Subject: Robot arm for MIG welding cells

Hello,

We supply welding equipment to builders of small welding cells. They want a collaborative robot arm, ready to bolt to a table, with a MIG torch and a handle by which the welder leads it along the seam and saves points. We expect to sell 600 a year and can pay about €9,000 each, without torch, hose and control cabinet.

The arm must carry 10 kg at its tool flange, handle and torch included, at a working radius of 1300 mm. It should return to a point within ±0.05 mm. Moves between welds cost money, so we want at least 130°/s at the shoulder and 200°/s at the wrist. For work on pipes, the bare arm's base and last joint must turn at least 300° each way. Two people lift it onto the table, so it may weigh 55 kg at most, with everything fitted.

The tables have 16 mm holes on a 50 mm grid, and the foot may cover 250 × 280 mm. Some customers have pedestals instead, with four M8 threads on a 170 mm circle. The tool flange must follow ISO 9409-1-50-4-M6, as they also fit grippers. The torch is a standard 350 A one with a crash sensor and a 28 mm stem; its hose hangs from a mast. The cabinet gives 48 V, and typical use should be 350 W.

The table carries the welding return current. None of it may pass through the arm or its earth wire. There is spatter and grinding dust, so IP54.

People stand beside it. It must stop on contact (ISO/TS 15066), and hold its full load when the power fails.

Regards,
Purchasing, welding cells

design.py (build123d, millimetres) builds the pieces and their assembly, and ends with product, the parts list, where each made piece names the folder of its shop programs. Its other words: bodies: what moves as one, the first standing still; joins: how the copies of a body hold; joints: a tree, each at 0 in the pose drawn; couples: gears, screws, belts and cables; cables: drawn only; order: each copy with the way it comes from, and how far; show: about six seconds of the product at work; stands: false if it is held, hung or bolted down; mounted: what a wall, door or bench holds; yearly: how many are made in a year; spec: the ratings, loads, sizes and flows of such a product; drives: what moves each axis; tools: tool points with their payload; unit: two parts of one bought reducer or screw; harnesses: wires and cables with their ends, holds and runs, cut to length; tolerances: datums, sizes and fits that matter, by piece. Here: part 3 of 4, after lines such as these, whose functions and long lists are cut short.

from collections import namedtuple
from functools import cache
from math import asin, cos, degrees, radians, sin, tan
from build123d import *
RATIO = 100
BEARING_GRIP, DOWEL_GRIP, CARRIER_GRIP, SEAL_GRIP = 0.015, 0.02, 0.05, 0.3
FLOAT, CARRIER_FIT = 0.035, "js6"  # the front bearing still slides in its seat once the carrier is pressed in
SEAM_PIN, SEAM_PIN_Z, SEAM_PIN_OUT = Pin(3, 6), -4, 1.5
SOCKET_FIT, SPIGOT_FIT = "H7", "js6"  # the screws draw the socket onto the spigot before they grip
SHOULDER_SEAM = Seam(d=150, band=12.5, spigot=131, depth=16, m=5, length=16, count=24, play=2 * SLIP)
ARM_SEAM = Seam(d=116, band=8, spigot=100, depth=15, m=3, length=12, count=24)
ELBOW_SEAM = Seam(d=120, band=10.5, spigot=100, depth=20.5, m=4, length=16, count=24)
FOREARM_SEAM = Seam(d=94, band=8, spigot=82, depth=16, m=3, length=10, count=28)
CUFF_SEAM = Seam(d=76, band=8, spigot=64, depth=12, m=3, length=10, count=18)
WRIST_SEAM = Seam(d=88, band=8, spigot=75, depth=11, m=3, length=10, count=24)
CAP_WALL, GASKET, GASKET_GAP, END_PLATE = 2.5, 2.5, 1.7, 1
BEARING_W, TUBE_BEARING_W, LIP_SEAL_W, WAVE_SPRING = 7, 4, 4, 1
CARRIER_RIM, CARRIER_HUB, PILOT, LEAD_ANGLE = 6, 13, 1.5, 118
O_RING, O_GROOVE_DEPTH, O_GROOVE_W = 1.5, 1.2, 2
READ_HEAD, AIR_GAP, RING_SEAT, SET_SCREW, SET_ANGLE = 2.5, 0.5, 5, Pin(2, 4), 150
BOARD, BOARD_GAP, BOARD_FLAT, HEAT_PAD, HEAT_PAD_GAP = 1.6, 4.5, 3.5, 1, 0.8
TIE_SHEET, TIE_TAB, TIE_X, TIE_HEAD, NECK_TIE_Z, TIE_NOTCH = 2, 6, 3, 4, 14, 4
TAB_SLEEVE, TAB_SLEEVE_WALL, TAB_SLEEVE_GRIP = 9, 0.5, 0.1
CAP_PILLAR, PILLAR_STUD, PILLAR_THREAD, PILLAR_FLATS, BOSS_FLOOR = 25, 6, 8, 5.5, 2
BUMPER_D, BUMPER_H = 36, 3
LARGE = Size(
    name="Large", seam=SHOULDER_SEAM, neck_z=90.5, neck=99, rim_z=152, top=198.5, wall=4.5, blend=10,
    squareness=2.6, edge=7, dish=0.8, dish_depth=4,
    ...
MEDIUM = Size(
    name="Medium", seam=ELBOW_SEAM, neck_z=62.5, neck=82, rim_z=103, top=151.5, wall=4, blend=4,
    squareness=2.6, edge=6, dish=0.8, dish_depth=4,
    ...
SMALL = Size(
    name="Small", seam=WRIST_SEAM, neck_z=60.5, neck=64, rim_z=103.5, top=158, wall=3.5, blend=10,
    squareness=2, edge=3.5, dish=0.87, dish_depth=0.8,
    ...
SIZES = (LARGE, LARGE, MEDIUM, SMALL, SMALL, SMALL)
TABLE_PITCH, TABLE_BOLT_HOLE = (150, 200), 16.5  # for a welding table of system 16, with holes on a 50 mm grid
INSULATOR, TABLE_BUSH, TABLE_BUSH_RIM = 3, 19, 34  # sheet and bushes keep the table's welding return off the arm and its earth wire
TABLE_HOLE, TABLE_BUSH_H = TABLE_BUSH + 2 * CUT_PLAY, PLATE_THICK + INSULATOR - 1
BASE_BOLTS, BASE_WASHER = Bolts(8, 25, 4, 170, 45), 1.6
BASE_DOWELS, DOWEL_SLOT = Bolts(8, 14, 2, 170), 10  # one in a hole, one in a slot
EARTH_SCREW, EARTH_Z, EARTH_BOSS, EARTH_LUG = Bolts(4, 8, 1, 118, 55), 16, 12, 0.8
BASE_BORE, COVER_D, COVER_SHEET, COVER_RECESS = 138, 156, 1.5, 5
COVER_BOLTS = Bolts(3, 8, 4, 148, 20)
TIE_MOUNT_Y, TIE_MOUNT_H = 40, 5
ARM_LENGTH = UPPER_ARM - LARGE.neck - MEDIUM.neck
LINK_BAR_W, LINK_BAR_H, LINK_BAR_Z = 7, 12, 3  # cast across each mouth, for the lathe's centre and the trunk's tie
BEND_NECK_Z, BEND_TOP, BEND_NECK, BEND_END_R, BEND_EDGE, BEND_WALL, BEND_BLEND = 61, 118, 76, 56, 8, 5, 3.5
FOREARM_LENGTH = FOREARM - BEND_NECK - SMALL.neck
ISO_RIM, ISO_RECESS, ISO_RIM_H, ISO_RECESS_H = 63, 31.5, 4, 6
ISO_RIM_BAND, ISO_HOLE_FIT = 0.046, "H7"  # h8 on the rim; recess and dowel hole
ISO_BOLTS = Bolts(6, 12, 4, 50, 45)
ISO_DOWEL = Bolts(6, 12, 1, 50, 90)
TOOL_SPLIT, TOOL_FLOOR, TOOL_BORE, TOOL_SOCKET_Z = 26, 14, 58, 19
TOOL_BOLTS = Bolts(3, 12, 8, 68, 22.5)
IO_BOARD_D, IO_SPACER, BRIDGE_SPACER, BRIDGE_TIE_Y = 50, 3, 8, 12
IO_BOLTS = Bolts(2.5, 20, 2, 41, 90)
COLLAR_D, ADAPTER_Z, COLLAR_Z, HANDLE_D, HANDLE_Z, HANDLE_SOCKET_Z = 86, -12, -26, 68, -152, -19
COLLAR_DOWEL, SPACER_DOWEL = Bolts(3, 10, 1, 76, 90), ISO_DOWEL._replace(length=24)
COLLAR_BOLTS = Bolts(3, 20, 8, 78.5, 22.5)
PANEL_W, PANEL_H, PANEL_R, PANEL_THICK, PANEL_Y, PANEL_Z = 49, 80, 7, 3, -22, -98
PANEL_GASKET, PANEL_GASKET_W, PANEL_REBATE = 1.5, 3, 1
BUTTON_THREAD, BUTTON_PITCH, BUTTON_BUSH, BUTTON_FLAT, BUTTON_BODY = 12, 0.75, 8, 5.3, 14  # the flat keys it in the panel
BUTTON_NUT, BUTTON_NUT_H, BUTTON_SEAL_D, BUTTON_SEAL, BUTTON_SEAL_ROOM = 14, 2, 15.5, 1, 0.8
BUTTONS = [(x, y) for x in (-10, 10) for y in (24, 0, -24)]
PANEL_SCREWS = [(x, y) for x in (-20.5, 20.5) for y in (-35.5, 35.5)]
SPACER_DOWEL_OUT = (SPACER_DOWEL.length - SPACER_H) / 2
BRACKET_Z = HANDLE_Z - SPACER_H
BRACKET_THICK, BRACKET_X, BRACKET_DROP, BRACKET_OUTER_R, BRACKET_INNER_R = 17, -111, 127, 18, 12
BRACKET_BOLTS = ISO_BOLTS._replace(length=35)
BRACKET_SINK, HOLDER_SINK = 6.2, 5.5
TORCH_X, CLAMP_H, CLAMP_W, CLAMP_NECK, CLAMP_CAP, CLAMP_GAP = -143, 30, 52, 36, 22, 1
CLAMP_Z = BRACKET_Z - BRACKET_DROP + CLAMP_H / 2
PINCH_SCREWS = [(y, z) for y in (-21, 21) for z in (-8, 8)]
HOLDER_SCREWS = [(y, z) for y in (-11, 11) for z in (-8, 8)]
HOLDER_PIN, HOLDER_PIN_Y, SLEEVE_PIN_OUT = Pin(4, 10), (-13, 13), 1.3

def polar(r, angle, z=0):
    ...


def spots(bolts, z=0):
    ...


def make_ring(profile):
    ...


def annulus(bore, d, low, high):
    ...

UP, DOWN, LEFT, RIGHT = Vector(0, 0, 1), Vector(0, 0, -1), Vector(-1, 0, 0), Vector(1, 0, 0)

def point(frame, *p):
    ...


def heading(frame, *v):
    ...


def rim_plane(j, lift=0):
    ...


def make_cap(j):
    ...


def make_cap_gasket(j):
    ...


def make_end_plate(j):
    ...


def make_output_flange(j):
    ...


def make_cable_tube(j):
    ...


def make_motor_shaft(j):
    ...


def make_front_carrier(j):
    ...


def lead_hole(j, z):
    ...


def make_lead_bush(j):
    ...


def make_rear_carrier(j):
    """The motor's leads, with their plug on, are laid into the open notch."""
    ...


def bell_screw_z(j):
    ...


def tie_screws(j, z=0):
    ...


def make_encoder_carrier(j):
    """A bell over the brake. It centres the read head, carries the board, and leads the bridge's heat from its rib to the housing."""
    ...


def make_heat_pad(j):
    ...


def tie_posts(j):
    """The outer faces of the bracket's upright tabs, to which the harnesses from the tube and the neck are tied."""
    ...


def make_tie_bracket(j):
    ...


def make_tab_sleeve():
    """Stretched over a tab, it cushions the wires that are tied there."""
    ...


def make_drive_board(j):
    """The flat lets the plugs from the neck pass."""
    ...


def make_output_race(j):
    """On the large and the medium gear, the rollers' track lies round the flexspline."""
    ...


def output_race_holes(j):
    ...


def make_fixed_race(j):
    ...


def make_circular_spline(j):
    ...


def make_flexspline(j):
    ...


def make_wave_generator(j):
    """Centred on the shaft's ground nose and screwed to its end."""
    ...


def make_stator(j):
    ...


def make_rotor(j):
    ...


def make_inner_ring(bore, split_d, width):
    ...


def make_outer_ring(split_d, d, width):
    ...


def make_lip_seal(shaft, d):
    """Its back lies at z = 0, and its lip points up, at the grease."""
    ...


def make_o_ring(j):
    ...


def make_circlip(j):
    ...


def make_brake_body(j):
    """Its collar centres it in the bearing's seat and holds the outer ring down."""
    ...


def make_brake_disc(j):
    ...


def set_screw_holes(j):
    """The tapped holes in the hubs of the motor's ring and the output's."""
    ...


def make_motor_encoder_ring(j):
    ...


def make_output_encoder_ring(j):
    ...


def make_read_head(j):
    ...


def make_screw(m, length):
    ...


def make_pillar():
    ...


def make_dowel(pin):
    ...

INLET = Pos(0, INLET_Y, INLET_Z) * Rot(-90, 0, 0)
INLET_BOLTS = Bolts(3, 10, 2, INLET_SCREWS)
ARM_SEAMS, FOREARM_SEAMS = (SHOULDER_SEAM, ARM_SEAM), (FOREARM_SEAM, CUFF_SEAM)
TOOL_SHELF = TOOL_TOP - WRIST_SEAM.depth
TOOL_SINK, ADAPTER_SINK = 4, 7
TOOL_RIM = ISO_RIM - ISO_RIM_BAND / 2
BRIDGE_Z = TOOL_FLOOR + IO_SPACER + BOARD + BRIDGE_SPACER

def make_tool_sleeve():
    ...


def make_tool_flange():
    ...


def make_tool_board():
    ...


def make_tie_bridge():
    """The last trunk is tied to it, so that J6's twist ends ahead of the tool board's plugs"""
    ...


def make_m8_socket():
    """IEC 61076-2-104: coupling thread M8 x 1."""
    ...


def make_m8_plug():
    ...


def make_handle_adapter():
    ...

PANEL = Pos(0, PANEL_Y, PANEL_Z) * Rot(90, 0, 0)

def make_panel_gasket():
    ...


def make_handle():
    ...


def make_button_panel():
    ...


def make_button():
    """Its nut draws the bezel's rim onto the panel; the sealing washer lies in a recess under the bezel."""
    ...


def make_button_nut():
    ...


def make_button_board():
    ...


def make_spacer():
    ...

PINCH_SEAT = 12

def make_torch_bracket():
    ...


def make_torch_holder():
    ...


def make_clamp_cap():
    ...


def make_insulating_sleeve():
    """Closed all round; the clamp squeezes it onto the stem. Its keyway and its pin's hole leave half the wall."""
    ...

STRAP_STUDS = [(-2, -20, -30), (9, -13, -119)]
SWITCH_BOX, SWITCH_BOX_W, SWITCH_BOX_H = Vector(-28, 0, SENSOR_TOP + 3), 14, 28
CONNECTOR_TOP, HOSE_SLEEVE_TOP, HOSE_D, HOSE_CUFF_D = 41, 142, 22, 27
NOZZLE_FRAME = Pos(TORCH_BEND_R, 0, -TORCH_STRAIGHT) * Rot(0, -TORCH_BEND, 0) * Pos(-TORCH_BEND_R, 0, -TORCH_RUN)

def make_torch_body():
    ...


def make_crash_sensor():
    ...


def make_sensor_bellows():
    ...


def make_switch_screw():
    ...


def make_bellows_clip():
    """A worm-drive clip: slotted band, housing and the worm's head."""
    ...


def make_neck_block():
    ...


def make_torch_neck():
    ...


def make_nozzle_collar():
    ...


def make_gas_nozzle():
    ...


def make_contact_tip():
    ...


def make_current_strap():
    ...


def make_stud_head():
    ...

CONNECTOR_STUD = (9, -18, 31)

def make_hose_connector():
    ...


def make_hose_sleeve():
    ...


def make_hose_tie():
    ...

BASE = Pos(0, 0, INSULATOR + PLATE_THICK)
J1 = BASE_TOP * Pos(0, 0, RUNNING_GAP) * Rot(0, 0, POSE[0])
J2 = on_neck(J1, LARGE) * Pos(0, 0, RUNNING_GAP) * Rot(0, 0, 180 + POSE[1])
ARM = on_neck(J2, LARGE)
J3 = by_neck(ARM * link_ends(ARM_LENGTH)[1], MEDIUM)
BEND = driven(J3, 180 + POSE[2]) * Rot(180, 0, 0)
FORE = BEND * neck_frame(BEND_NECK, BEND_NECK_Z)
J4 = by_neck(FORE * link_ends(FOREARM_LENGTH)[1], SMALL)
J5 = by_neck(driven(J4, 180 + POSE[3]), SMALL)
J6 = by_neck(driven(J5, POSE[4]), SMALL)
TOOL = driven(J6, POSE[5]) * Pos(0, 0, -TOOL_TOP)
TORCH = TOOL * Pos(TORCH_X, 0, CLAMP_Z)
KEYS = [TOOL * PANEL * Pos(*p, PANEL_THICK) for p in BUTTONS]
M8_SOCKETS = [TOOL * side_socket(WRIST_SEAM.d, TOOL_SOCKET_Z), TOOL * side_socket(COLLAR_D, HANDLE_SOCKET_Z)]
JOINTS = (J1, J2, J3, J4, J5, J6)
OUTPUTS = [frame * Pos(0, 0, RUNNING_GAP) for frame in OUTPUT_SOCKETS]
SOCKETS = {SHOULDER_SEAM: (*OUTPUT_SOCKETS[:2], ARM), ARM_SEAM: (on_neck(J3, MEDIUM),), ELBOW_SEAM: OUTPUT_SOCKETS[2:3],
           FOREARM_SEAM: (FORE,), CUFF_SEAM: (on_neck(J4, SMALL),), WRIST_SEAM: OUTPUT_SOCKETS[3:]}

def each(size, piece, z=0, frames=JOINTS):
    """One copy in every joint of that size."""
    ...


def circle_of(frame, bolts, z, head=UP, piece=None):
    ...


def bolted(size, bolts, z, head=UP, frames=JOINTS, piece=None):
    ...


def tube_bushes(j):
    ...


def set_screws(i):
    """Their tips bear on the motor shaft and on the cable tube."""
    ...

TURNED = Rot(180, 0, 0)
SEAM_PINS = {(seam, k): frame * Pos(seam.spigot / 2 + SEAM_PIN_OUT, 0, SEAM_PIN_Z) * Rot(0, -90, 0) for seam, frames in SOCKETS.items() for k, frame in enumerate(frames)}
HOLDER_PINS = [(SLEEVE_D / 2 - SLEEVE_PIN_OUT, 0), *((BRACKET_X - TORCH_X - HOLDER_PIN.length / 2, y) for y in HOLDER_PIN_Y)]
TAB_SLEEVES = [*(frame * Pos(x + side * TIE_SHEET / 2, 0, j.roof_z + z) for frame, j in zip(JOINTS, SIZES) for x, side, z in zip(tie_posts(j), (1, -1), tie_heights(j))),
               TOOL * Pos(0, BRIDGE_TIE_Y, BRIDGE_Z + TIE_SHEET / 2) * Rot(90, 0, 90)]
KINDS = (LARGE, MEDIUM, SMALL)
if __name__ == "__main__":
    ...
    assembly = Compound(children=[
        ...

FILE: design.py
        *each(MEDIUM, make_inner_ring(MEDIUM.journal, MEDIUM.journal + 5, BEARING_W), MEDIUM.rear_bearing_z),  # Medium rear bearing inner ring
        *each(MEDIUM, make_outer_ring(MEDIUM.journal + 5, MEDIUM.bearing_d, BEARING_W), MEDIUM.rear_bearing_z),  # Medium rear bearing outer ring
        *each(MEDIUM, make_inner_ring(MEDIUM.tube_d, MEDIUM.tube_d + 3.4, TUBE_BEARING_W), MEDIUM.shaft_end - TUBE_BEARING_W),  # Medium tube bearing inner ring
        *each(MEDIUM, make_outer_ring(MEDIUM.tube_d + 3.4, MEDIUM.tube_bearing_d, TUBE_BEARING_W), MEDIUM.shaft_end - TUBE_BEARING_W),  # Medium tube bearing outer ring
        *each(MEDIUM, make_ring(annulus(MEDIUM.bearing_d - 5.5, MEDIUM.bearing_d - 0.6, 0, WAVE_SPRING)), MEDIUM.front_bearing_z - WAVE_SPRING),  # Medium wave spring
        *each(MEDIUM, make_rear_carrier(MEDIUM)),  # Medium rear carrier
        *each(MEDIUM, Pos(lead_hole(MEDIUM, MEDIUM.sleeve_z)) * make_lead_bush(MEDIUM)),  # Medium lead bush
        *each(MEDIUM, make_brake_body(MEDIUM)),  # Medium brake body
        *each(MEDIUM, make_brake_disc(MEDIUM)),  # Medium brake disc
        *bolted(MEDIUM, MEDIUM.brake_bolts, MEDIUM.brake_z + MEDIUM.brake_h),  # Medium brake screw
        *each(MEDIUM, make_motor_encoder_ring(MEDIUM)),  # Medium motor encoder ring
        *each(MEDIUM, make_output_encoder_ring(MEDIUM)),  # Medium output encoder ring
        *each(MEDIUM, make_read_head(MEDIUM)),  # Medium read head
        *each(MEDIUM, make_encoder_carrier(MEDIUM)),  # Medium encoder carrier
        *bolted(MEDIUM, MEDIUM.bell_bolts, bell_screw_z(MEDIUM)),  # Medium encoder carrier screw
        *each(MEDIUM, make_tie_bracket(MEDIUM), MEDIUM.roof_z),  # Medium tie bracket
        *each(MEDIUM, Pos(0, MEDIUM.bridge_y) * make_heat_pad(MEDIUM), MEDIUM.board_z - HEAT_PAD_GAP),  # Medium thermal pad
        *each(MEDIUM, make_drive_board(MEDIUM), MEDIUM.board_z),  # Medium drive board
        *each(SMALL, make_cap(SMALL)),  # Small cap
        *each(SMALL, rim_plane(SMALL).location * make_cap_gasket(SMALL)),  # Small cap gasket
        *each(SMALL, make_end_plate(SMALL), SMALL.top - SMALL.dish_depth),  # Small end plate
        *each(SMALL, make_output_flange(SMALL), frames=OUTPUTS),  # Small output flange
        *each(SMALL, make_cable_tube(SMALL), frames=OUTPUTS),  # Small cable tube
        *tube_bushes(SMALL),  # Small tube bush
        *each(SMALL, make_output_race(SMALL), frames=OUTPUTS),  # Small output race
        *each(SMALL, make_fixed_race(SMALL)),  # Small fixed race
        *each(SMALL, make_flexspline(SMALL), frames=OUTPUTS),  # Small flexspline
        *each(SMALL, make_circular_spline(SMALL)),  # Small circular spline
        *each(SMALL, make_wave_generator(SMALL)),  # Small wave generator
        *bolted(SMALL, SMALL.gear_bolts, SMALL.out_z + SMALL.boss_h, DOWN),  # Small gear screw
        *bolted(SMALL, SMALL.out_bolts, SMALL.out_z - SMALL.web, DOWN, OUTPUTS),  # Small output screw
        *each(SMALL, make_lip_seal(SMALL.seam.spigot, SMALL.mouth_d), 1),  # Small output seal
        *each(SMALL, make_front_carrier(SMALL)),  # Small front carrier
        *each(SMALL, make_o_ring(SMALL), SMALL.carrier_z + CARRIER_RIM / 2),  # Small O-ring
        *each(SMALL, TURNED * make_lip_seal(SMALL.journal, SMALL.seal_d), SMALL.carrier_z + LIP_SEAL_W),  # Small shaft seal
        *each(SMALL, make_motor_shaft(SMALL)),  # Small motor shaft
        *each(SMALL, make_circlip(SMALL)),  # Small circlip
        *each(SMALL, make_stator(SMALL)),  # Small stator
        *each(SMALL, make_rotor(SMALL)),  # Small rotor
        *each(SMALL, make_inner_ring(SMALL.journal, SMALL.journal + 5, BEARING_W), SMALL.front_bearing_z),  # Small front bearing inner ring
        *each(SMALL, make_outer_ring(SMALL.journal + 5, SMALL.bearing_d, BEARING_W), SMALL.front_bearing_z),  # Small front bearing outer ring
        *each(SMALL, make_inner_ring(SMALL.journal, SMALL.journal + 5, BEARING_W), SMALL.rear_bearing_z),  # Small rear bearing inner ring
        *each(SMALL, make_outer_ring(SMALL.journal + 5, SMALL.bearing_d, BEARING_W), SMALL.rear_bearing_z),  # Small rear bearing outer ring
        *each(SMALL, make_inner_ring(SMALL.tube_d, SMALL.tube_d + 3.4, TUBE_BEARING_W), SMALL.shaft_end - TUBE_BEARING_W),  # Small tube bearing inner ring
        *each(SMALL, make_outer_ring(SMALL.tube_d + 3.4, SMALL.tube_bearing_d, TUBE_BEARING_W), SMALL.shaft_end - TUBE_BEARING_W),  # Small tube bearing outer ring
        *each(SMALL, make_ring(annulus(SMALL.bearing_d - 5.5, SMALL.bearing_d - 0.6, 0, WAVE_SPRING)), SMALL.front_bearing_z - WAVE_SPRING),  # Small wave spring
        *each(SMALL, make_rear_carrier(SMALL)),  # Small rear carrier
        *each(SMALL, Pos(lead_hole(SMALL, SMALL.sleeve_z)) * make_lead_bush(SMALL)),  # Small lead bush
        *each(SMALL, make_brake_body(SMALL)),  # Small brake body
        *each(SMALL, make_brake_disc(SMALL)),  # Small brake disc
        *bolted(SMALL, SMALL.brake_bolts, SMALL.brake_z + SMALL.brake_h),  # Small brake screw
        *each(SMALL, make_motor_encoder_ring(SMALL)),  # Small motor encoder ring
        *each(SMALL, make_output_encoder_ring(SMALL)),  # Small output encoder ring
        *each(SMALL, make_read_head(SMALL)),  # Small read head
        *each(SMALL, make_encoder_carrier(SMALL)),  # Small encoder carrier
        *bolted(SMALL, SMALL.bell_bolts, bell_screw_z(SMALL)),  # Small encoder carrier screw
        *each(SMALL, make_tie_bracket(SMALL), SMALL.roof_z),  # Small tie bracket
        *each(SMALL, Pos(0, SMALL.bridge_y) * make_heat_pad(SMALL), SMALL.board_z - HEAT_PAD_GAP),  # Small thermal pad
        *each(SMALL, make_drive_board(SMALL), SMALL.board_z),  # Small drive board
        *[c for j in KINDS for c in bolted(j, j.cam_bolts, j.cam_z, DOWN)],  # Wave generator screw
        *[c for j in KINDS for c in bolted(j, j.carrier_bolts, j.bell_z)],  # Carrier screw
        *[c for i in range(6) for c in set_screws(i)],  # Encoder set screw
        *[c for j in KINDS for c in bolted(j, j.head_bolts, j.head_z, DOWN)],  # Read head screw
        *[frame * Pos(p) * make_screw(*j.head_bolts[:2]) for frame, j in zip(JOINTS, SIZES) for p in tie_screws(j, j.roof_z + TIE_SHEET)],  # Tie bracket screw
        *[place * make_tab_sleeve() for place in TAB_SLEEVES],  # Tab sleeve
        *[c for j in KINDS for c in bolted(j, j.pillars, j.board_z + BOARD, piece=make_pillar())],  # Cap pillar
        *[c for j in KINDS for c in bolted(j, j.pillars, j.boss_z + BOSS_FLOOR)],  # Cap screw
        J6 * Pos(0, 0, SMALL.top - SMALL.dish_depth + END_PLATE) * make_ring([(0, 0), (BUMPER_D / 2, 0), (BUMPER_D / 2, BUMPER_H, 1), (0, BUMPER_H)]),  # Wrist bumper-1
        TOOL * make_tool_sleeve(),  # Tool sleeve-1
        TOOL * make_tool_flange(),  # Tool flange-1
        *circle_of(TOOL, TOOL_BOLTS, TOOL_SHELF - TOOL_SINK),  # Tool flange screw
        *circle_of(TOOL, IO_BOLTS, TOOL_FLOOR, piece=make_ring(annulus(2.7, 5, 0, IO_SPACER))),  # Tool board spacer
        TOOL * Pos(0, 0, TOOL_FLOOR + IO_SPACER) * make_tool_board(),  # Tool board-1
        *circle_of(TOOL, IO_BOLTS, BRIDGE_Z - BRIDGE_SPACER, piece=make_ring(annulus(2.7, 5, 0, BRIDGE_SPACER))),  # Tie bridge spacer
        TOOL * Pos(0, 0, BRIDGE_Z) * make_tie_bridge(),  # Tie bridge-1
        *circle_of(TOOL, IO_BOLTS, BRIDGE_Z + TIE_SHEET),  # Tool board screw
        *[frame * make_m8_socket() for frame in M8_SOCKETS],  # M8 socket
        *[frame * make_m8_plug() for frame in M8_SOCKETS],  # M8 plug
        *circle_of(TOOL, ISO_DOWEL, -ISO_DOWEL.length / 2, piece=make_dowel(ISO_DOWEL)),  # Flange dowel
        TOOL * make_handle_adapter(),  # Handle adapter-1
        *circle_of(TOOL, ISO_BOLTS, ADAPTER_Z + ADAPTER_SINK, DOWN),  # Adapter screw
        *circle_of(TOOL, COLLAR_DOWEL, ADAPTER_Z - COLLAR_DOWEL.length / 2, piece=make_dowel(COLLAR_DOWEL)),  # Collar dowel
        TOOL * make_handle(),  # Handle-1
        *circle_of(TOOL, COLLAR_BOLTS, COLLAR_Z, DOWN),  # Collar screw
        TOOL * PANEL * Pos(0, 0, -PANEL_REBATE) * make_panel_gasket(),  # Panel gasket-1

        TOOL * PANEL * make_button_panel(),  # Button panel-1
        *[TOOL * PANEL * Pos(*p, PANEL_THICK) * make_screw(2, 8) for p in PANEL_SCREWS],  # Panel screw
        *[frame * make_button() for frame in KEYS[:3]],  # Silver button
        *[frame * make_button() for frame in KEYS[3:5]],  # Black button
        KEYS[5] * make_button(),  # Blue button-1
        *[frame * make_ring(annulus(BUTTON_THREAD, BUTTON_SEAL_D, 0, BUTTON_SEAL)) for frame in KEYS],  # Button seal
        *[frame * Pos(0, 0, -PANEL_THICK - BUTTON_NUT_H) * make_button_nut() for frame in KEYS],  # Button nut
        TOOL * PANEL * Pos(0, 0, PANEL_THICK - BUTTON_BODY) * Rot(0, 180, 0) * make_button_board(),  # Button board-1
        TOOL * Pos(0, 0, BRACKET_Z) * make_spacer(),  # Spacer-1
        *circle_of(TOOL, SPACER_DOWEL, BRACKET_Z - SPACER_DOWEL_OUT, piece=make_dowel(SPACER_DOWEL)),  # Spacer dowel
        TOOL * Pos(0, 0, BRACKET_Z) * make_torch_bracket(),  # Torch bracket-1
        *circle_of(TOOL, BRACKET_BOLTS, BRACKET_Z - BRACKET_THICK + BRACKET_SINK, DOWN),  # Bracket screw
        TORCH * make_torch_holder(),  # Torch holder-1
        *[TORCH * Pos(x, y, 0) * Rot(0, 90, 0) * make_dowel(HOLDER_PIN) for x, y in HOLDER_PINS],  # Holder pin
        *[TOOL * Pos(BRACKET_X + BRACKET_THICK - HOLDER_SINK, y, CLAMP_Z + z) * Rot(0, 90, 0) * make_screw(5, 20) for y, z in HOLDER_SCREWS],  # Holder screw
        TORCH * make_clamp_cap(),  # Clamp cap-1
        *[TORCH * Pos(-PINCH_SEAT, y, z) * Rot(0, -90, 0) * make_screw(4, 20) for y, z in PINCH_SCREWS],  # Pinch screw
        TORCH * Rot(0, 0, 180) * make_insulating_sleeve(),  # Insulating sleeve-1
        TORCH * make_torch_body(),  # Torch body-1
        TORCH * make_crash_sensor(),  # Crash sensor-1
        TORCH * make_sensor_bellows(),  # Sensor bellows-1
        TORCH * make_bellows_clip(),  # Bellows clip-1
        TORCH * Pos(SWITCH_BOX + (0, -SWITCH_BOX_W / 2, -6)) * Rot(90, 0, 0) * make_switch_screw(),  # Switch screw-1
        TORCH * make_neck_block(),  # Neck block-1
        TORCH * make_torch_neck(),  # Torch neck-1
        TORCH * NOZZLE_FRAME * make_nozzle_collar(),  # Nozzle collar-1
        TORCH * NOZZLE_FRAME * make_gas_nozzle(),  # Gas nozzle-1
        TORCH * NOZZLE_FRAME * make_contact_tip(),  # Contact tip-1
        TORCH * make_current_strap(),  # Current strap-1
        *[TORCH * Pos(x, y - 3.5, z) * Rot(90, 0, 0) * make_stud_head() for x, y, z in STRAP_STUDS],  # Strap stud
        TORCH * make_hose_connector(),  # Hose connector-1
        TORCH * Pos(CONNECTOR_STUD) * Rot(90, 0, 0) * make_stud_head(),  # Connector stud-1
        TORCH * make_hose_sleeve(),  # Hose sleeve-1
        TORCH * make_hose_tie(),  # Hose tie-1
    ])


# Copies by joint, J1 being 0

SEAM_NAMES = {SHOULDER_SEAM: "Shoulder", ARM_SEAM: "Upper arm", ELBOW_SEAM: "Elbow", FOREARM_SEAM: "Forearm", CUFF_SEAM: "Cuff", WRIST_SEAM: "Wrist"}
HOUSINGS = ("Large housing-1", "Large housing-2", "Elbow housing-1", "Forearm housing-1", "Wrist housing-1", "Wrist housing-2")
LINKS = ("base", "shoulder", "upper arm", "forearm", "wrist 1", "wrist 2", "tool")
HOUSED_ON = ("shoulder", "upper arm", "upper arm", "forearm", "wrist 1", "wrist 2")
GEAR_PARTS = ("circular spline", "fixed race", "output race", "flexspline")
TORCH_PARTS = ["Torch body-1", "Crash sensor-1", "Sensor bellows-1", "Bellows clip-1", "Neck block-1", "Torch neck-1", "Nozzle collar-1", "Gas nozzle-1",
               "Contact tip-1", "Current strap-1", "Strap stud-1", "Strap stud-2", "Switch screw-1"]
HOSE_PARTS = ["Hose connector-1", "Connector stud-1", "Hose sleeve-1", "Hose tie-1"]


def batch(name, count, k=0):
    return [f"{name}-{k * count + n + 1}" for n in range(count)]


def several(i, role, count):
    return batch(f"{SIZES[i].name} {role}", count, i - SIZES.index(SIZES[i]))


def of(i, *roles):
    return [several(i, role, 1)[0] for role in roles]


def rings(i, bearing):
    return of(i, f"{bearing} inner ring", f"{bearing} outer ring")


def seam_pin(seam, k=0):
    return f"Seam pin-{list(SEAM_PINS).index((seam, k)) + 1}"


def seam_parts(seam, k=0):
    return [seam_pin(seam, k), *batch(f"{SEAM_NAMES[seam]} band", 1, k), *batch(f"{SEAM_NAMES[seam]} seam screw", seam.count, k)]


def housed(i):
    return [HOUSINGS[i], *of(i, "cap", "cap gasket", "end plate", "stator", "front carrier", "rear carrier", "circular spline", "fixed race", "output seal", "shaft seal",
                             "O-ring", "wave spring", "lead bush", "front bearing outer ring", "rear bearing outer ring", "brake body", "read head", "encoder carrier",
                             "tie bracket", "thermal pad", "drive board"),
            *several(i, "gear screw", SIZES[i].gear_bolts.count), *several(i, "brake screw", 3), *several(i, "encoder carrier screw", 3), *batch("Carrier screw", 4, i),
            *batch("Read head screw", 2, i), *batch("Tie bracket screw", 2, i), *batch("Tab sleeve", 2, i), *batch("Cap pillar", 3, i), *batch("Cap screw", 3, i)]


def output(i):
    return [*of(i, "output flange", "cable tube", "output race", "flexspline", "tube bearing inner ring", "output encoder ring"),
            *several(i, "output screw", SIZES[i].out_bolts.count), *several(i, "tube bush", 2), batch("Encoder set screw", 2, i)[1]]


def spinning(i):
    return [*of(i, "motor shaft", "rotor", "wave generator", "circlip", "front bearing inner ring", "rear bearing inner ring", "tube bearing outer ring", "brake disc", "motor encoder ring"),
            *batch("Wave generator screw", SIZES[i].cam_bolts.count, i), batch("Encoder set screw", 2, i)[0]]


BUTTON_COPIES = batch("Silver button", 3) + batch("Black button", 2) + ["Blue button-1"]
BRIDGE_SLEEVE = f"Tab sleeve-{len(TAB_SLEEVES)}"

# Pieces

GREY, WHITE, SILVER = "#8e9197 paint", "#efedea paint", "#d2d3d5 aluminium"
CASTING, BAR, SHEET = "aluminium A356", "aluminium 6061-T6", "aluminium 5052-H32"
TORCH_UNIT = "MIG robot torch 350 A with crash sensor and 45 degree neck"
HOSE_UNIT = "MIG hose package 350 A with clamp connector"


def threads(holes):
    return [{"male": False, "d": h.thread, "pitch": h.pitch, "from": h.at, "to": h.at + h.along * h.thread_depth} for h in holes if h.thread]


def made(name, material, finish):
    return {name: {"folder": name.lower().replace(" ", "_"), "material": material, "finish": finish}}


def bought(name, what, finish="steel", material="steel", grams=None, **more):
    return {name: {"bought": what, "finish": finish, "material": material, **({"grams": round(grams)} if grams else {}), **more}}


def screw(name, m, length, *_):
    return {name: {"bought": f"ISO4762 M{m}x{length}"}}


def pillar(name):
    ends = [{"male": True, "d": 3, "pitch": 0.5, "from": [0, 0, 0], "to": [0, 0, -PILLAR_STUD]},
            {"male": False, "d": 3, "pitch": 0.5, "from": [0, 0, CAP_PILLAR], "to": [0, 0, CAP_PILLAR - PILLAR_THREAD]}]
    return bought(name, f"hexagon pillar M3 x {CAP_PILLAR}, male-female, {PILLAR_FLATS} across flats", "zinc steel", "steel", threads=ends)


def button(name, finish):
    thread = {"male": True, "d": BUTTON_THREAD, "pitch": BUTTON_PITCH, "from": [0, 0, 0], "to": [0, 0, -BUTTON_BUSH]}
    return bought(name, f"push button {BUTTON_THREAD} mm with keying flat and board pins, 24 V 1 A, IP65, {name.split()[0].lower()}", finish, grams=10, threads=[thread])


def joint_pieces(j):
    n = j.name
    gear = f"strain wave reducer size {j.gear}, {RATIO}:1, hollow, with crossed roller output bearing for {j.tilt_nm} N m of tilt"
    motor = f"frameless servo motor {j.stator_d} x {j.stack}, 48 V {j.watts} W, {j.motor_nm} N m"
    brake = f"spring-applied brake {j.brake_d} x {j.brake_h} with pilot collar, 24 V, {j.brake_nm} N m"
    pieces = {
        **made(f"{n} cap", "ABS", "#8e9197 plastic" if j is SMALL else "#f3f1ee plastic"),
        **made(f"{n} end plate", "PC", "#55575b plastic" if j is SMALL else "#e4e2df plastic"),
        **made(f"{n} cap gasket", "foam", "#eeeeee plastic"),  # closed cells, adhesive on one side
        **made(f"{n} output flange", BAR, "aluminium"),
        **made(f"{n} cable tube", BAR, "aluminium"),
        **made(f"{n} motor shaft", "alloy steel 42CrMo4", "steel"),
        **made(f"{n} front carrier", BAR, "aluminium"),
        **made(f"{n} rear carrier", BAR, "aluminium"),
        **made(f"{n} encoder carrier", BAR, "aluminium"),
        **made(f"{n} tie bracket", SHEET, "aluminium"),
        **made(f"{n} drive board", "FR4", "green plastic"),
        **bought(f"{n} circular spline", gear, grams=0.42 * j.gear_grams),
        **bought(f"{n} fixed race", gear, "blackened steel", grams=j.race_shares[0] * j.gear_grams),
        **bought(f"{n} output race", gear, grams=j.race_shares[1] * j.gear_grams, threads=threads(output_race_holes(j))),
        **bought(f"{n} flexspline", gear, grams=0.04 * j.gear_grams),
        **bought(f"{n} wave generator", gear, grams=0.11 * j.gear_grams),
        **bought(f"{n} stator", motor, "copper", grams=j.stator_grams),
        **bought(f"{n} rotor", motor, "blackened steel", grams=j.rotor_grams),
        **bought(f"{n} brake body", brake, grams=0.9 * j.brake_grams),
        **bought(f"{n} brake disc", brake, "blackened steel", grams=0.1 * j.brake_grams),
        **bought(f"{n} motor encoder ring", f"magnetic encoder ring on a set-screw hub, bore {j.ring_bore}, 17 bit", "blackened steel", threads=threads(set_screw_holes(j)[:1])),
        **bought(f"{n} output encoder ring", f"magnetic encoder ring on a set-screw hub, bore {j.tube_d}, 19 bit absolute", "blackened steel", threads=threads(set_screw_holes(j)[1:])),
        **bought(f"{n} read head", f"twin-track encoder read head {j.head_d} mm, multi-turn (Wiegand counter, counts without power), 3.3 V, serial", "green plastic", "FR4"),
        **bought(f"{n} thermal pad", "insulating thermal pad {} x {} x {}, 5 W/m K, adhesive".format(*j.heat_pad, HEAT_PAD), "grey plastic", "rubber"),
        **bought(f"{n} tube bush", f"flanged nylon cable bush for a {j.tube_bore} mm bore", "white plastic", "PA6"),
        **bought(f"{n} output seal", f"rotary lip seal {j.seam.spigot} x {j.mouth_d} x {LIP_SEAL_W} NBR on a steel ring, moulded to order", "#dddddd plastic", "rubber NBR"),
        **bought(f"{n} shaft seal", f"rotary lip seal {j.journal} x {j.seal_d} x {LIP_SEAL_W} NBR", "black rubber", "rubber NBR"),
        **bought(f"{n} wave spring", f"wave spring washer for a {j.bearing_d} mm bearing, free height 2", material="spring steel"),
        **bought(f"{n} circlip", f"retaining ring SW {j.journal} x {j.circlip.thick}, without lugs", material="spring steel", flexible=True),
        **bought(f"{n} lead bush", f"slit nylon cable bush {j.lead_d} x {CARRIER_RIM}", "white plastic", "PA6"),
        f"{n} O-ring": {"bought": f"ORING {j.pilot_d - 2 * O_RING:g}x{O_RING}"},
        **screw(f"{n} gear screw", *j.gear_bolts),
        **screw(f"{n} output screw", *j.out_bolts),
        **screw(f"{n} brake screw", *j.brake_bolts),
        **screw(f"{n} encoder carrier screw", *j.bell_bolts),
    }
    for place, number in (("front", j.bearing), ("rear", j.bearing), ("tube", j.tube_bearing)):
        for ring in ("inner", "outer"):
            pieces |= bought(f"{n} {place} bearing {ring} ring", f"ball bearing {number}-2RS")
    return pieces


def seam_pieces(seam, name):
    colour = "#efedea plastic" if seam in FOREARM_SEAMS else "#22308a plastic"
    return made(f"{name} band", "silicone", colour) | {f"{name} seam screw": {"bought": f"ISO10642 M{seam.m}x{seam.length}"}}


def socket_fit(seam, frame):
    """For a socket that is milled; the smaller ones are fine-bored."""
    return {"features": [{"at": point(frame, -seam.spigot / 2, 0, -seam.screw_depth), "size": SOCKET_FIT}]}


def spigot_fits(seams, frames):
    return {"features": [{"at": point(frame, (seam.play - seam.spigot) / 2, 0, -seam.screw_depth), "size": SPIGOT_FIT} for seam, frame in zip(seams, frames)]}


def carrier_fits(j):
    """The pressed rim on both sides of the O-ring, and the floating bearing's seat."""
    lands = [(j.pilot_d + CARRIER_GRIP, j.carrier_z + z) for z in (1, CARRIER_RIM - 1)]
    return {"features": [{"at": [d / 2, 0, z], "size": CARRIER_FIT} for d, z in (*lands, (j.bearing_d + FLOAT, j.front_bearing_z + BEARING_W / 2))]}


def tool_face_fits():
    holes = (Vector(ISO_RECESS / 2, 0, ISO_RECESS_H / 2), *spots(ISO_DOWEL, ISO_RECESS_H / 2))
    return {"features": [{"at": [TOOL_RIM / 2, 0, ISO_RIM_H / 2], "size": "js8"}, *[{"at": p, "size": ISO_HOLE_FIT} for p in holes]]}


# Order of assembly. All screws but the earth screw and those of the ABS caps go in with medium thread locker.

def put(copies, frame, way, travel):
    return {"put": [copies] if isinstance(copies, str) else copies, "from": heading(frame, way), "travel": travel}


def group(name, first, *steps):
    return {"group": name, "steps": [{"put": [first] if isinstance(first, str) else first}, *steps]}


def joint_module(i):
    j, name = SIZES[i], f"J{i + 1}"

    def front(copies):
        return put(copies, JOINTS[i], DOWN, j.top)

    def rear(copies):
        return put(copies, JOINTS[i], UP, j.top - j.stator_z)

    def aside(copy, frame, angle):
        return put(copy, frame, polar(1, angle), 12)

    motor_screw, output_screw = batch("Encoder set screw", 2, i)
    low_bush, high_bush = several(i, "tube bush", 2)
    return [
        group(f"{name} shaft", of(i, "motor shaft"), rear(of(i, "rotor")), front(rings(i, "front bearing"))),
        group(f"{name} carrier", of(i, "front carrier"), front(of(i, "shaft seal")), front(of(i, "O-ring"))),
        group(f"{name} shield", of(i, "rear carrier"), rear(rings(i, "rear bearing"))),
        group(f"{name} output", of(i, "output flange"), aside(seam_pin(j.seam, i - SIZES.index(j)), OUTPUTS[i], 0), rear(of(i, "cable tube")), front(low_bush), rear(high_bush)),
        group(f"{name} reader", of(i, "encoder carrier"), front(of(i, "read head")), front(batch("Read head screw", 2, i)),
              rear(of(i, "tie bracket")), rear(batch("Tie bracket screw", 2, i)), rear(of(i, "thermal pad"))),
        group(name, HOUSINGS[i], front(of(i, "stator")), front(f"@{name} carrier"), rear(of(i, "wave spring")), rear(f"@{name} shaft"),
              rear(f"@{name} shield"), rear(batch("Carrier screw", 4, i)), rear(of(i, "circlip")), rear(of(i, "lead bush")),
              rear(of(i, "brake body", "brake disc")), rear(several(i, "brake screw", 3)),
              front(of(i, "wave generator")), front(batch("Wave generator screw", j.cam_bolts.count, i)),
              front(of(i, *GEAR_PARTS)), front(several(i, "gear screw", j.gear_bolts.count)),
              front(of(i, "output seal")), front(f"@{name} output"), front(several(i, "output screw", j.out_bolts.count)), rear(rings(i, "tube bearing")),
              rear(of(i, "output encoder ring")), aside(output_screw, JOINTS[i], SET_ANGLE), rear(of(i, "motor encoder ring")), aside(motor_screw, JOINTS[i], SET_ANGLE),
              rear(f"@{name} reader"), rear(several(i, "encoder carrier screw", 3)), rear(of(i, "drive board")), rear(batch("Cap pillar", 3, i)),
              rear(batch("Tab sleeve", 2, i))),
    ]


def close_seam(seam, k=0):
    """The screws go in crosswise, then the band covers them."""
    _, band, *screws = seam_parts(seam, k)
    crosswise = [n // 2 + n % 2 * seam.count // 2 for n in range(seam.count)]
    return [put(screws[n], SOCKETS[seam][k], polar(1, seam.angles[n]), 25) for n in crosswise] + [{"put": [band], "in_place": "opened"}]


def close_cap(i):
    """The end plate is self-adhesive; it is peeled off to reach the screws."""
    return [put(copies, JOINTS[i], UP, 90) for copies in (of(i, "cap gasket"), of(i, "cap"), batch("Cap screw", 3, i), of(i, "end plate"))]


ORDER = [
    *[step for i in range(6) for step in joint_module(i)],
    group("cover", "Base cover-1", put("Tie mount-1", BASE, UP, 20)),
    group("foot", "Base-1", put("Base socket-1", INLET, UP, 30), put(batch("Base socket screw", 2), INLET, UP, 40),
          put("Earth screw-1", BASE, DOWN, 30), put("@cover", BASE, DOWN, 20), put(batch("Base cover screw", 4), BASE, DOWN, 20)),
    group("bridge", "Tie bridge-1", put(BRIDGE_SLEEVE, TOOL, (0, 1, 0), 20)),
    group("flange", "Tool flange-1", put("M8 socket-1", TOOL, LEFT, 20), put(batch("Tool board spacer", 2), TOOL, UP, 30), put("Tool board-1", TOOL, UP, 30),
          put(batch("Tie bridge spacer", 2), TOOL, UP, 30), put("@bridge", TOOL, UP, 30), put(batch("Tool board screw", 2), TOOL, UP, 30),
          put("Tool sleeve-1", TOOL, UP, 30), put(batch("Tool flange screw", TOOL_BOLTS.count), TOOL, UP, 40)),
    group("adapter", "Handle adapter-1", put("Flange dowel-1", TOOL, UP, 20), put("Collar dowel-1", TOOL, DOWN, 20)),
    group("spacer", "Spacer-1", put("Spacer dowel-1", TOOL, UP, 30)),
    group("upper link", "Upper arm-1", *[put(seam_pin(seam, k), SOCKETS[seam][k], RIGHT, 12) for seam, k in zip(ARM_SEAMS, (2, 0))]),
    group("fore link", "Forearm-1", *[put(seam_pin(seam), SOCKETS[seam][0], RIGHT, 12) for seam in FOREARM_SEAMS], put("Forearm ring-1", FORE, DOWN, 30), put("Cuff ring-1", FORE, UP, 30)),
    group("keypad", "Button panel-1", put(batch("Button seal", len(BUTTONS)), TOOL * PANEL, UP, 10), put(BUTTON_COPIES, TOOL * PANEL, UP, 30),
          put(batch("Button nut", len(BUTTONS)), TOOL * PANEL, DOWN, 20), put("Button board-1", TOOL * PANEL, DOWN, 20)),
    group("handle", "Handle-1", put("M8 socket-2", TOOL, LEFT, 20), put("Panel gasket-1", TOOL * PANEL, UP, 30), put("@keypad", TOOL * PANEL, UP, 50),
          put(batch("Panel screw", 4), TOOL * PANEL, UP, 30)),
    group("holder", "Torch holder-1", put("Holder pin-1", TOOL, LEFT, 30), put(["Holder pin-2", "Holder pin-3"], TOOL, RIGHT, 20)),
    group("bracket", "Torch bracket-1", put("@holder", TOOL, LEFT, 20), put(batch("Holder screw", 4), TOOL, RIGHT, 40)),
    group("torch", TORCH_PARTS, put("Insulating sleeve-1", TOOL, UP, 70), put(HOSE_PARTS, TOOL, UP, 40)),
    group("plate", "Mounting plate-1", put(batch("Base dowel", 2), BASE, UP, 20), put(batch("Insulating bush", 4), BASE, UP, 20), put("Insulating sheet-1", BASE, DOWN, 20)),
    {"put": ["@plate"]},
    put("@foot", BASE, UP, 40), put(batch("Base washer", 4), BASE, UP, 90), put(batch("Base bolt", 4), BASE, UP, 110),
    put("@J1", J1, UP, 40), *close_seam(SHOULDER_SEAM, 0),
    put("@J2", J2, UP, 40), *close_seam(SHOULDER_SEAM, 1),
    put("@upper link", ARM, UP, 40), *close_seam(SHOULDER_SEAM, 2),
    put("@J3", ARM, UP, 40), *close_seam(ARM_SEAM),
    put("Elbow bend-1", J3, DOWN, 40), *close_seam(ELBOW_SEAM),
    put("@fore link", FORE, UP, 40), *close_seam(FOREARM_SEAM),
    put("@J4", FORE, UP, 40), *close_seam(CUFF_SEAM),
    put("@J5", J4, DOWN, 40), *close_seam(WRIST_SEAM, 0),
    put("@J6", J5, DOWN, 40), *close_seam(WRIST_SEAM, 1),
    put("@flange", J6, DOWN, 40), *close_seam(WRIST_SEAM, 2),
    *[step for i in range(6) for step in close_cap(i)], put("Wrist bumper-1", J6, UP, 20),
    put("@adapter", TOOL, DOWN, 30), put(batch("Adapter screw", 4), TOOL, DOWN, 30),
    put("@handle", TOOL, DOWN, 30), put(batch("Collar screw", COLLAR_BOLTS.count), TOOL, DOWN, 30),
    put("@spacer", TOOL, DOWN, 20), put("@bracket", TOOL, DOWN, 20), put(batch("Bracket screw", 4), TOOL, DOWN, 50),
    put("@torch", TOOL, LEFT, 60), put("Clamp cap-1", TOOL, LEFT, 40), put(batch("Pinch screw", 4), TOOL, LEFT, 40),
    put(batch("M8 plug", 2), TOOL, LEFT, 15),
]

# Wiring
# 48 V comes through the base socket and runs from board to board, with EtherCAT and three 24 V lines. The cabinet holds the supplies and the
# braking resistor. The arm takes 7.3 A in use; the controller keeps the sum of all axes to 20 A without end and 40 A for seconds.
# Where a trunk twists, each pole is split into thin wires. Each slow fuse is smaller than every supply pole and no larger than any plug behind it:
#   20 A in the cabinet: 5 x AWG20 (23 A) on Micro-Fit to J1 and J2    10 A on J2's board: AWG16 (12 A) on XT30 to J3
#   8 A on J3's board: 2 x AWG20 (10 A) on Micro-Fit to J4, J5, J6     1.5 A on each board: AWG26 (2.5 A) to its brake, AWG24 from J6 to the tool board
#   1 A each in the cabinet: the 24 V lines, AWG26. The earth wire is 4 mm2.
# The logic line (0.4 A) is never switched, and the cabinet's battery backs it; each board makes 3.3 V from it for processor, EtherCAT and encoders.
# The stop line (0.1 A) is the only source of the gate drivers' 12 V. The release line (0.5 A) is live only while the cabinet's release button is held.
# Each drive board's bridge feeds the motor on J7, its chopper holds the brake open at 24 V on J5, and J6 reads both encoders.
# When the chopper's pulses stop, the coil's flywheel path opens and a suppressor takes its current, so that the brake closes at once.
# The tool board makes 24 V, 1 A from the 48 V for the M8 socket and the handle's buttons.
# The stop button, on the pendant, ends the arc and has the motors brake the arm. At standstill, after 0.7 s at the latest, the cabinet's safety relay opens
# the stop line and the 48 V contactors: the gates have no supply, a guard in series with each chopper opens, and the springs close the brakes (category 1).
# With 48 V and the stop line off, the release line feeds the coils and closes the guards, and the brake of the one joint chosen on the pendant opens.
# The crash sensor's contact has its own input: it ends the arc and halts the arm under power (category 2); once acknowledged, the arm can be jogged clear.

CONTROL_LINES = {"LOGIC_LINE": ("brown", 0.4), "STOP_LINE": ("violet", 0.1), "RELEASE_LINE": ("grey", 0.5)}
BUS_PAIRS = ((("TXP", "RXP", 1, 3, "yellow"), ("TXN", "RXN", 2, 4, "orange")), (("RXP", "TXP", 3, 1, "white"), ("RXN", "TXN", 4, 2, "blue")))
ENCODER_WIRES = (("+3V3", "red"), ("GND", "black"), ("ENC_SCK", "yellow"), ("ENC_DATA", "green"), ("ENC_MOTOR", "white"), ("ENC_OUTPUT", "blue"))
TOOL_WIRES = (("485A", "white"), ("485B", "brown"), ("DI2", "green"), ("DI1", "yellow"), ("+24V", "grey"), ("DO2", "pink"), ("DO1", "blue"), ("GND", "red"))
HANDLE_PINS = (5, 8, 1, 2)
PHASE_WIRE = {LARGE: ("AWG14", 19), MEDIUM: ("AWG16", 10), SMALL: ("AWG20", 4)}
Pole = namedtuple("Pole", "rail gauge wires amps")  # each wire has a contact of its own
TRUNK_POLES = (Pole("+48V", "AWG20", 5, 20), Pole("+48V", "AWG20", 5, 20), Pole("+48V_FUSED>+48V", "AWG16", 1, 10), Pole("+48V_FUSED>+48V", "AWG20", 2, 8),
               Pole("+48V", "AWG20", 2, 8), Pole("+48V", "AWG20", 2, 5), Pole("+48V_AUX>+48V", "AWG24", 1, 0.6))
Leads = namedtuple("Leads", "motor brake encoder neck_power neck_bus tube_power tube_bus")
FREE = {LARGE: Leads(135, 70, 60, 66, 36, 62, 62), MEDIUM: Leads(100, 66, 50, 58, 35, 54, 54), SMALL: Leads(95, 66, 50, 50, 33, 50, 44)}


def harness(name, after, ends, holds, runs, **conductors):
    return {"name": name, "after": after, "ends": ends, "holds": holds, "runs": runs, **conductors}


def within(i, r, angle, z):
    return point(JOINTS[i], polar(r, angle, z))


def on_board(i, ref, **more):
    return {"board": of(i, "drive board")[0], "ref": ref, **more}


def unit_lead(i, name, unit, at, out, way, ref, wires, laid="drive board", **plug):
    """A unit's own leads, round the board's edge to their plug."""
    ends = {"unit": {"on": of(i, unit)[0], "by": "lead", "at": at, "out": heading(JOINTS[i], out), "pitch": 1}, "plug": on_board(i, ref, **plug)}
    return harness(f"J{i + 1} {name}", of(i, laid)[0], ends, {}, [["unit", getattr(FREE[SIZES[i]], name), *[within(i, *p) for p in way], "plug"]],
                   wires=[[net, f"unit.{n}", f"plug.{n}", size, amps] for n, (net, size, amps) in enumerate(wires, 1)])


def joint_leads(i):
    j = SIZES[i]
    edge, top, (gauge, amps) = j.board_d / 2 + 2.5, j.board_z + BOARD, PHASE_WIRE[j]
    hole_r, head_r, head_z = lead_hole(j, 0).length, j.head_d / 2, j.head_z + READ_HEAD / 2
    angled = {"exit": heading(JOINTS[i], 0, -1, 0)} if j is LARGE else {}
    crest = [(edge, LEAD_ANGLE + 2, top + 10), (40, 128, top + 21), (25, 118, top + 21)] if angled else [(edge - 1, LEAD_ANGLE - 2, top + 20), (edge - 5, 102, top + 28)]
    return [
        unit_lead(i, "motor", "stator", within(i, hole_r, LEAD_ANGLE, j.stack_z + j.stack + j.end_turn), UP,
                  [(hole_r, LEAD_ANGLE, j.brake_z + 4), (edge, LEAD_ANGLE, j.board_z), *crest], "J7",
                  [(net, f"{gauge} {colour} PTFE", amps) for net, colour in zip("UVW", ("red", "yellow", "blue"))], "stator", after=of(i, "drive board")[0], **angled),
        unit_lead(i, "brake", "brake body", within(i, j.brake_d / 2, 3, j.brake_z + j.brake_h - 4), polar(1, 3),
                  [(edge - 2, 20, j.board_z), (edge - 6, 14, top + 15)], "J5", [("BRAKE_FEED", "AWG26 red PTFE", 0.5), ("BRAKE", "AWG26 black PTFE", 0.5)]),
        unit_lead(i, "encoder", "read head", within(i, head_r, 180, head_z), LEFT, [(edge - 0.5, 178, j.board_z), (edge - 4, 175, top + 14)], "J6",
                  [(net, f"AWG30 {colour} PTFE", 0.1) for net, colour in ENCODER_WIRES]),
    ]


# One end of a trunk: its two plugs, its tie, and the length and way from the tie to each plug
Side = namedtuple("Side", "power bus tie to_power to_bus")


def post_tie(i, x, y, z):
    return {"tie": of(i, "tie bracket")[0], "at": point(JOINTS[i], x, y, SIZES[i].roof_z + z), "along": heading(JOINTS[i], UP)}


def neck_side(i, power="J1", **when):
    j = SIZES[i]
    r, top = j.board_d / 2, j.board_z + BOARD
    return Side(on_board(i, power, **when), on_board(i, "J3", **when), post_tie(i, tie_posts(j)[1] - 1.5, -TIE_TAB / 2 - TIE_X, NECK_TIE_Z) | when,
                [FREE[j].neck_power, within(i, 0.72 * r, -24, top + 26)], [FREE[j].neck_bus, within(i, 0.88 * r, -14, top + 19)])


def tube_side(i, power="J2", **when):
    """The small tubes pass the crimped contacts only, which go into their housings afterwards."""
    j = SIZES[i]
    r, top, plug = j.board_d / 2, j.board_z + BOARD, when | {"fitted_in_place": j is SMALL}
    return Side(on_board(i, power, **plug), on_board(i, "J4", **plug), post_tie(i, 0, 0, j.tube_tie_z) | when,
                [FREE[j].tube_power, within(i, 0.36 * r, 220, top + 26)], [FREE[j].tube_bus, within(i, 0.38 * r, 205, top + 19)])


def down_the_neck(i):
    j = SIZES[i]
    return [within(i, j.board_d / 2 + 4, -8, j.brake_z + 6), within(i, j.neck - 15, 0, j.neck_z + 3)]


def down_the_tube(i):
    j = SIZES[i]
    return [within(i, 0, 0, z) for z in (j.ring_z - 10, j.out_z - j.web)]


def trunk(k, name, after, near, way, far, **holds):
    """48 V, the 24 V lines and two EtherCAT pairs from one board to the next. The fine-stranded wires lie loose between their ties, so that each twists by itself."""
    pole, lines = TRUNK_POLES[k], list(CONTROL_LINES.items())[:1 if far is TOOL_SIDE else None]
    ends = {"power in": near.power, "bus in": near.bus, "power out": far.power, "bus out": far.bus}
    runs = [["near", *near.to_power, "power in"], ["near", *near.to_bus, "bus in"], *(way if holds else [["near", *way, "far"]]),
            ["far", *far.to_power, "power out"], ["far", *far.to_bus, "bus out"]]
    wires = [[net, f"power in.{pin}", f"power out.{pin}", f"{pole.gauge} {colour} PTFE flex", round(pole.amps / pole.wires, 1)]
             for first, net, colour in ((1, "GND", "black"), (1 + pole.wires, pole.rail, "red")) for pin in range(first, first + pole.wires)]
    wires += [[net, f"bus in.{pin}", f"bus out.{pin}", f"AWG26 {colour} PTFE flex", amps] for pin, (net, (colour, amps)) in enumerate(lines, 5)]
    pairs = [{"kind": "2x0.035 PTFE twisted pair robot cable, copper alloy, unjacketed, 100 ohm", "d": 0.8, "from": "bus in", "to": "bus out",
              "cores": [[f"B_{sent}>A_{heard}", str(first), str(second), colour, 0.05] for sent, heard, first, second, colour in pair]} for pair in BUS_PAIRS]
    return harness(name, after, {key: end | {"keyed": "by the leads' lengths"} for key, end in ends.items()}, {"near": near.tie, "far": far.tie, **holds}, runs, wires=wires, cables=pairs)


def link_trunk(k, name, copy, frame, length, near, way_in, way_out, far):
    """Sleeved, and tied along the bars in both mouths while the link lies on the bench, so that it hangs clear of the bore."""
    x, root, tip, bend = -LINK_BAR_W / 2 - 2.5, LINK_BAR_Z, length - LINK_BAR_Z, 12
    ties = {hold: {"tie": copy, "at": point(frame, x, 0, z), "along": heading(frame, 0, 1, 0)} for hold, z in (("root", root), ("tip", tip))}
    runs = [["near", *way_in, point(frame, x, bend, root - bend), "root"],
            {"via": ["root", tip - root + bend + 2, point(frame, x, -bend, root + bend), point(frame, x, -bend, tip - bend), "tip"], "cover": "braid"},
            ["tip", way_out[0], point(frame, x, bend, tip + bend), *way_out[1:], "far"]]
    return trunk(k, name, copy, near, runs, far, **ties)


def soldered(copy, frame, at, pitch):
    return {"on": copy, "by": "solder", "at": point(frame, at), "out": heading(frame, DOWN), "row": heading(frame, 0, 1, 0), "pitch": pitch}


def socket_lead(k, name, board, ref, length, way, pins):
    """The leads that an M8 socket comes with."""
    ends = {"socket": soldered(f"M8 socket-{k + 1}", M8_SOCKETS[k], (0, 0, -6), 0.6) | {"by": "lead"}, "plug": {"board": board, "ref": ref, "fitted_in_place": True}}
    wires = [[TOOL_WIRES[pin - 1][0], f"socket.{pin}", f"plug.{n}", f"AWG28 {TOOL_WIRES[pin - 1][1]} PTFE", 0.5] for n, pin in enumerate(pins, 1)]
    return harness(name, ("Tool board-1", "M8 socket-2")[k], ends, {}, [["socket", length, *[point(TOOL, p) for p in way], "plug"]], wires=wires)


# The base socket has a crimp contact for each wire, and comes into the base with its wires on
BASE_SIDE = Side(soldered("Base socket-1", BASE * INLET, (-3.5, 0, 0), 1.6), soldered("Base socket-1", BASE * INLET, (3.5, 0, 0), 2),
                 {"tie": "Tie mount-1", "at": point(BASE, 0, TIE_MOUNT_Y, COVER_RECESS + TIE_MOUNT_H + 2.2), "along": [0, 1, 0], "after": "@cover"}, [70], [70])
TOOL_SIDE = Side({"board": "Tool board-1", "ref": "J1"}, {"board": "Tool board-1", "ref": "J2"},
                 {"tie": "Tie bridge-1", "at": point(TOOL, 0, BRIDGE_TIE_Y, BRIDGE_Z + TIE_SHEET + TAB_SLEEVE_WALL + 1.5), "along": heading(TOOL, 0, 1, 0)},
                 [36, point(TOOL, 11, 18, BRIDGE_Z + 7)], [50, point(TOOL, 11, 20, BRIDGE_Z + 4), point(TOOL, 19, 5, BRIDGE_Z + 7)])
HANDLE_LOOP = [point(TOOL, p) for p in ((-115, 0, 20), (-146, 0, -10), (-115, 0, -38))]
HARNESSES = [
    *[lead for i in range(6) for lead in joint_leads(i)],
    harness("Earth lead", "Earth screw-1",
            {"socket": soldered("Base socket-1", BASE * INLET, (0, 6.5, 0), 1),
             "lug": {"on": "Earth screw-1", "by": "ring M4", "at": point(BASE, spots(EARTH_SCREW, EARTH_Z)[0]), "out": LEFT, "row": DOWN}},
            {}, [["socket", 70, "lug"]], wires=[["PE", "socket.1", "lug.1", "4 mm2 green-yellow PTFE"]]),
    trunk(0, "Base trunk", "Base socket-1", BASE_SIDE, [335, point(BASE, 0, 7, 28), *down_the_tube(0)[::-1]], tube_side(0, after="@J1")),
    trunk(1, "Shoulder trunk", "@J2", neck_side(0), [325, *down_the_neck(0)[:1], *down_the_tube(1)[::-1]], tube_side(1)),
    link_trunk(2, "Upper arm trunk", "Upper arm-1", ARM, ARM_LENGTH, neck_side(1, "J8", after="@upper link"),
               [120, *down_the_neck(1)[:1]], [95, *down_the_neck(2)[:1]], neck_side(2, after="@J3")),
    link_trunk(3, "Forearm trunk", "Forearm-1", FORE, FOREARM_LENGTH, tube_side(2, after="@fore link"),
               [280, *down_the_tube(2), point(BEND, 14, 0, BEND_NECK_Z - 14)], [95, *down_the_neck(3)[:1]], neck_side(3, after="@J4")),
    trunk(4, "First wrist trunk", "@J5", tube_side(3), [238, *down_the_tube(3), *down_the_neck(4)[::-1]], neck_side(4)),
    trunk(5, "Second wrist trunk", "@J6", tube_side(4), [238, *down_the_tube(4), *down_the_neck(5)[::-1]], neck_side(5)),
    trunk(6, "Tool trunk", "@J6", tube_side(5, "J8", after="@flange"), [170, *down_the_tube(5), point(TOOL, 0, 1, BRIDGE_Z + 7)], TOOL_SIDE),
    socket_lead(0, "Tool socket lead", "Tool board-1", "J3", 45, [(-26, 0, 22), (-15, 0, 33)], range(1, 9)),
    socket_lead(1, "Button lead", "Button board-1", "J1", 130, [(-20, 0, HANDLE_SOCKET_Z - 1), (12, 8, -45), (0, 14, -74)], HANDLE_PINS),
    harness("Crash sensor lead", "@torch",
            {"sensor": {"on": "Crash sensor-1", "by": "lead", "at": point(TORCH, SWITCH_BOX + (0, SWITCH_BOX_W / 2, 0)), "out": heading(TORCH, 0, 1, 0)},
             "hose": {"by": "open", "body": "tool", "at": point(TORCH, 0, HOSE_D / 2 + 5, HOSE_SLEEVE_TOP + 10), "out": heading(TORCH, DOWN)}},
            {"sleeve": {"tie": "Hose sleeve-1", "at": point(TORCH, 0, 17.7, HOSE_SLEEVE_TOP - 12), "along": heading(TORCH, UP)}},
            [["sensor", 186, point(TORCH, -14, CLAMP_W / 2 + 5, 0), "sleeve", 22, "hose"]],
            cables=[{"kind": "2x0.14 black PUR cable", "d": 3, "from": "sensor", "to": "hose", "cores": [["CRASH_1", "1", "1", "brown", 0.02], ["CRASH_2", "2", "2", "blue", 0.02]]}]),
    harness("Handle loop", "M8 plug-2",
            {f"plug {k}": {"on": f"M8 socket-{k}", "drawn": f"M8 plug-{k}", "by": "M8 8", "at": point(frame, 0, 0, 28), "out": heading(frame, UP)} for k, frame in enumerate(M8_SOCKETS, 1)},
            {}, [["plug 1", 175, *HANDLE_LOOP, "plug 2"]],
            cables=[{"kind": "4x0.14 black PUR cable", "d": 4, "from": "plug 1", "to": "plug 2", "cores": [[TOOL_WIRES[pin - 1][0], str(pin), str(pin), TOOL_WIRES[pin - 1][1], 0.1] for pin in HANDLE_PINS]}]),
]

# The hose package brings current, gas and wire from the feeder, and takes the crash sensor's lead on from the top of its sleeve.
# The feeder, and the mast with the balancer from which the hose's arch hangs, belong to the welding cell; the arch is drawn through fixed points
HOSE_AT_TOOL = [((TORCH_X, 0, CLAMP_Z + HOSE_SLEEVE_TOP), UP), ((-97, 60, 0), (0.5, 0.5, 0.7)), ((-50, 90, 90), (0.4, 0.1, 0.9))]
HOSE_BY_BASE = [((215, -300, 1050), (0.8, 0.55, 0.2)), ((350, -180, 815), (0, 0.35, -0.95)), ((270, 110, 70), (-0.1, 0.35, -0.95)), ((255, 220, HOSE_D / 2), (0, 1, 0))]
CABLES = [{"d": HOSE_D, "finish": "black rubber",
           "through": [["tool", point(TOOL, p), heading(TOOL, way)] for p, way in HOSE_AT_TOOL] + [["base", p, way] for p, way in HOSE_BY_BASE]}]


def go(seconds, *angles, steady=False):
    return {"move": {f"J{i}": angle for i, angle in enumerate(angles, 1)}, "seconds": seconds, "steady": steady}


SHOW = [go(0.5, 0, 0, 10.6, 10.7, 0, 0),
        go(0.4, 4.9, 9.7, 2.9, 13, 0.2, -4.9, steady=True), go(0.4, 8.5, 18.8, -6.1, 13.4, 0.3, -8.5, steady=True), go(0.4, 11.3, 27.9, -16.5, 12.2, 0.5, -11.3, steady=True),
        go(0.3, 10.5, 19, -8, 19, -1, -40), go(0.3, 9.6, 17, 0.8, 30.5, -2, -70.7),
        go(0.6, -1.4, 20.7, -3.5, 28.4, -4.7, -59.9, steady=True), go(0.6, -10.5, 27, -11.3, 25.4, -6.7, -50.9, steady=True),
        go(1.6, -45, 45, -151, -60, 35, -30), go(1.6, 0, 0, 0, 0, 0, 0)]

product = {
    "name": "Collaborative welding robot arm, 10 kg, 1300 mm",
    "yearly": 600,
    "pieces": {
        **made("Mounting plate", "mild steel S235", "blackened steel"),
        **made("Insulating sheet", "phenolic laminate", "black plastic"),
        **bought("Insulating bush", f"flanged insulating bush for M16, {TABLE_BOLT_HOLE} x {TABLE_BUSH} x {TABLE_BUSH_H}", "black plastic", "phenolic laminate"),
        **made("Base", CASTING, GREY),
        **made("Base cover", SHEET, "aluminium"),
        **made("Large housing", CASTING, GREY),
        **made("Upper arm", CASTING, GREY),
        **made("Elbow housing", CASTING, GREY),
        **made("Elbow bend", CASTING, WHITE),
        **made("Forearm", CASTING, WHITE),
        **made("Forearm housing", CASTING, WHITE),
        **made("Wrist housing", CASTING, WHITE),
        **{name: piece for j in KINDS for name, piece in joint_pieces(j).items()},
        **{name: piece for seam, place in SEAM_NAMES.items() for name, piece in seam_pieces(seam, place).items()},
        **made("Tool sleeve", BAR, SILVER),
        **made("Tool flange", BAR, SILVER),
        **made("Tool board", "FR4", "green plastic"),
        **made("Tie bridge", SHEET, "aluminium"),
        **made("Handle adapter", BAR, SILVER),
        **made("Handle", BAR, SILVER),
        **made("Panel gasket", "foam", "black rubber"),  # closed cells
        **made("Button panel", SHEET, SILVER),
        **made("Button board", "FR4", "green plastic"),
        **made("Spacer", BAR, SILVER),
        **made("Torch bracket", BAR, SILVER),
        **made("Torch holder", BAR, SILVER),
        **made("Clamp cap", BAR, SILVER),
        **made("Insulating sleeve", "phenolic laminate", "black plastic"),
        **screw("Base bolt", *BASE_BOLTS),
        "Base washer": {"bought": f"ISO7089 M{BASE_BOLTS.m}"},
        **screw("Earth screw", *EARTH_SCREW),
        **screw("Base cover screw", *COVER_BOLTS),
        **screw("Base socket screw", *INLET_BOLTS),
        **screw("Carrier screw", *LARGE.carrier_bolts),
        **screw("Read head screw", *LARGE.head_bolts),
        **screw("Tie bracket screw", *LARGE.head_bolts),
        **screw("Wave generator screw", *LARGE.cam_bolts),
        "Encoder set screw": {"bought": "ISO4026 M{}x{}".format(*SET_SCREW)},
        **screw("Cap screw", *LARGE.pillars),
        **screw("Tool flange screw", *TOOL_BOLTS),
        **screw("Tool board screw", *IO_BOLTS),
        **screw("Adapter screw", *ISO_BOLTS),
        **screw("Collar screw", *COLLAR_BOLTS),
        **screw("Panel screw", 2, 8),
        **screw("Bracket screw", *BRACKET_BOLTS),
        **screw("Holder screw", 5, 20),
        **screw("Pinch screw", 4, 20),
        **pillar("Cap pillar"),
        **{name: {"bought": f"ISO2338 {pin.m}x{pin.length}"} for name, pin in (
            ("Base dowel", BASE_DOWELS), ("Seam pin", SEAM_PIN), ("Flange dowel", ISO_DOWEL), ("Collar dowel", COLLAR_DOWEL), ("Spacer dowel", SPACER_DOWEL), ("Holder pin", HOLDER_PIN))},
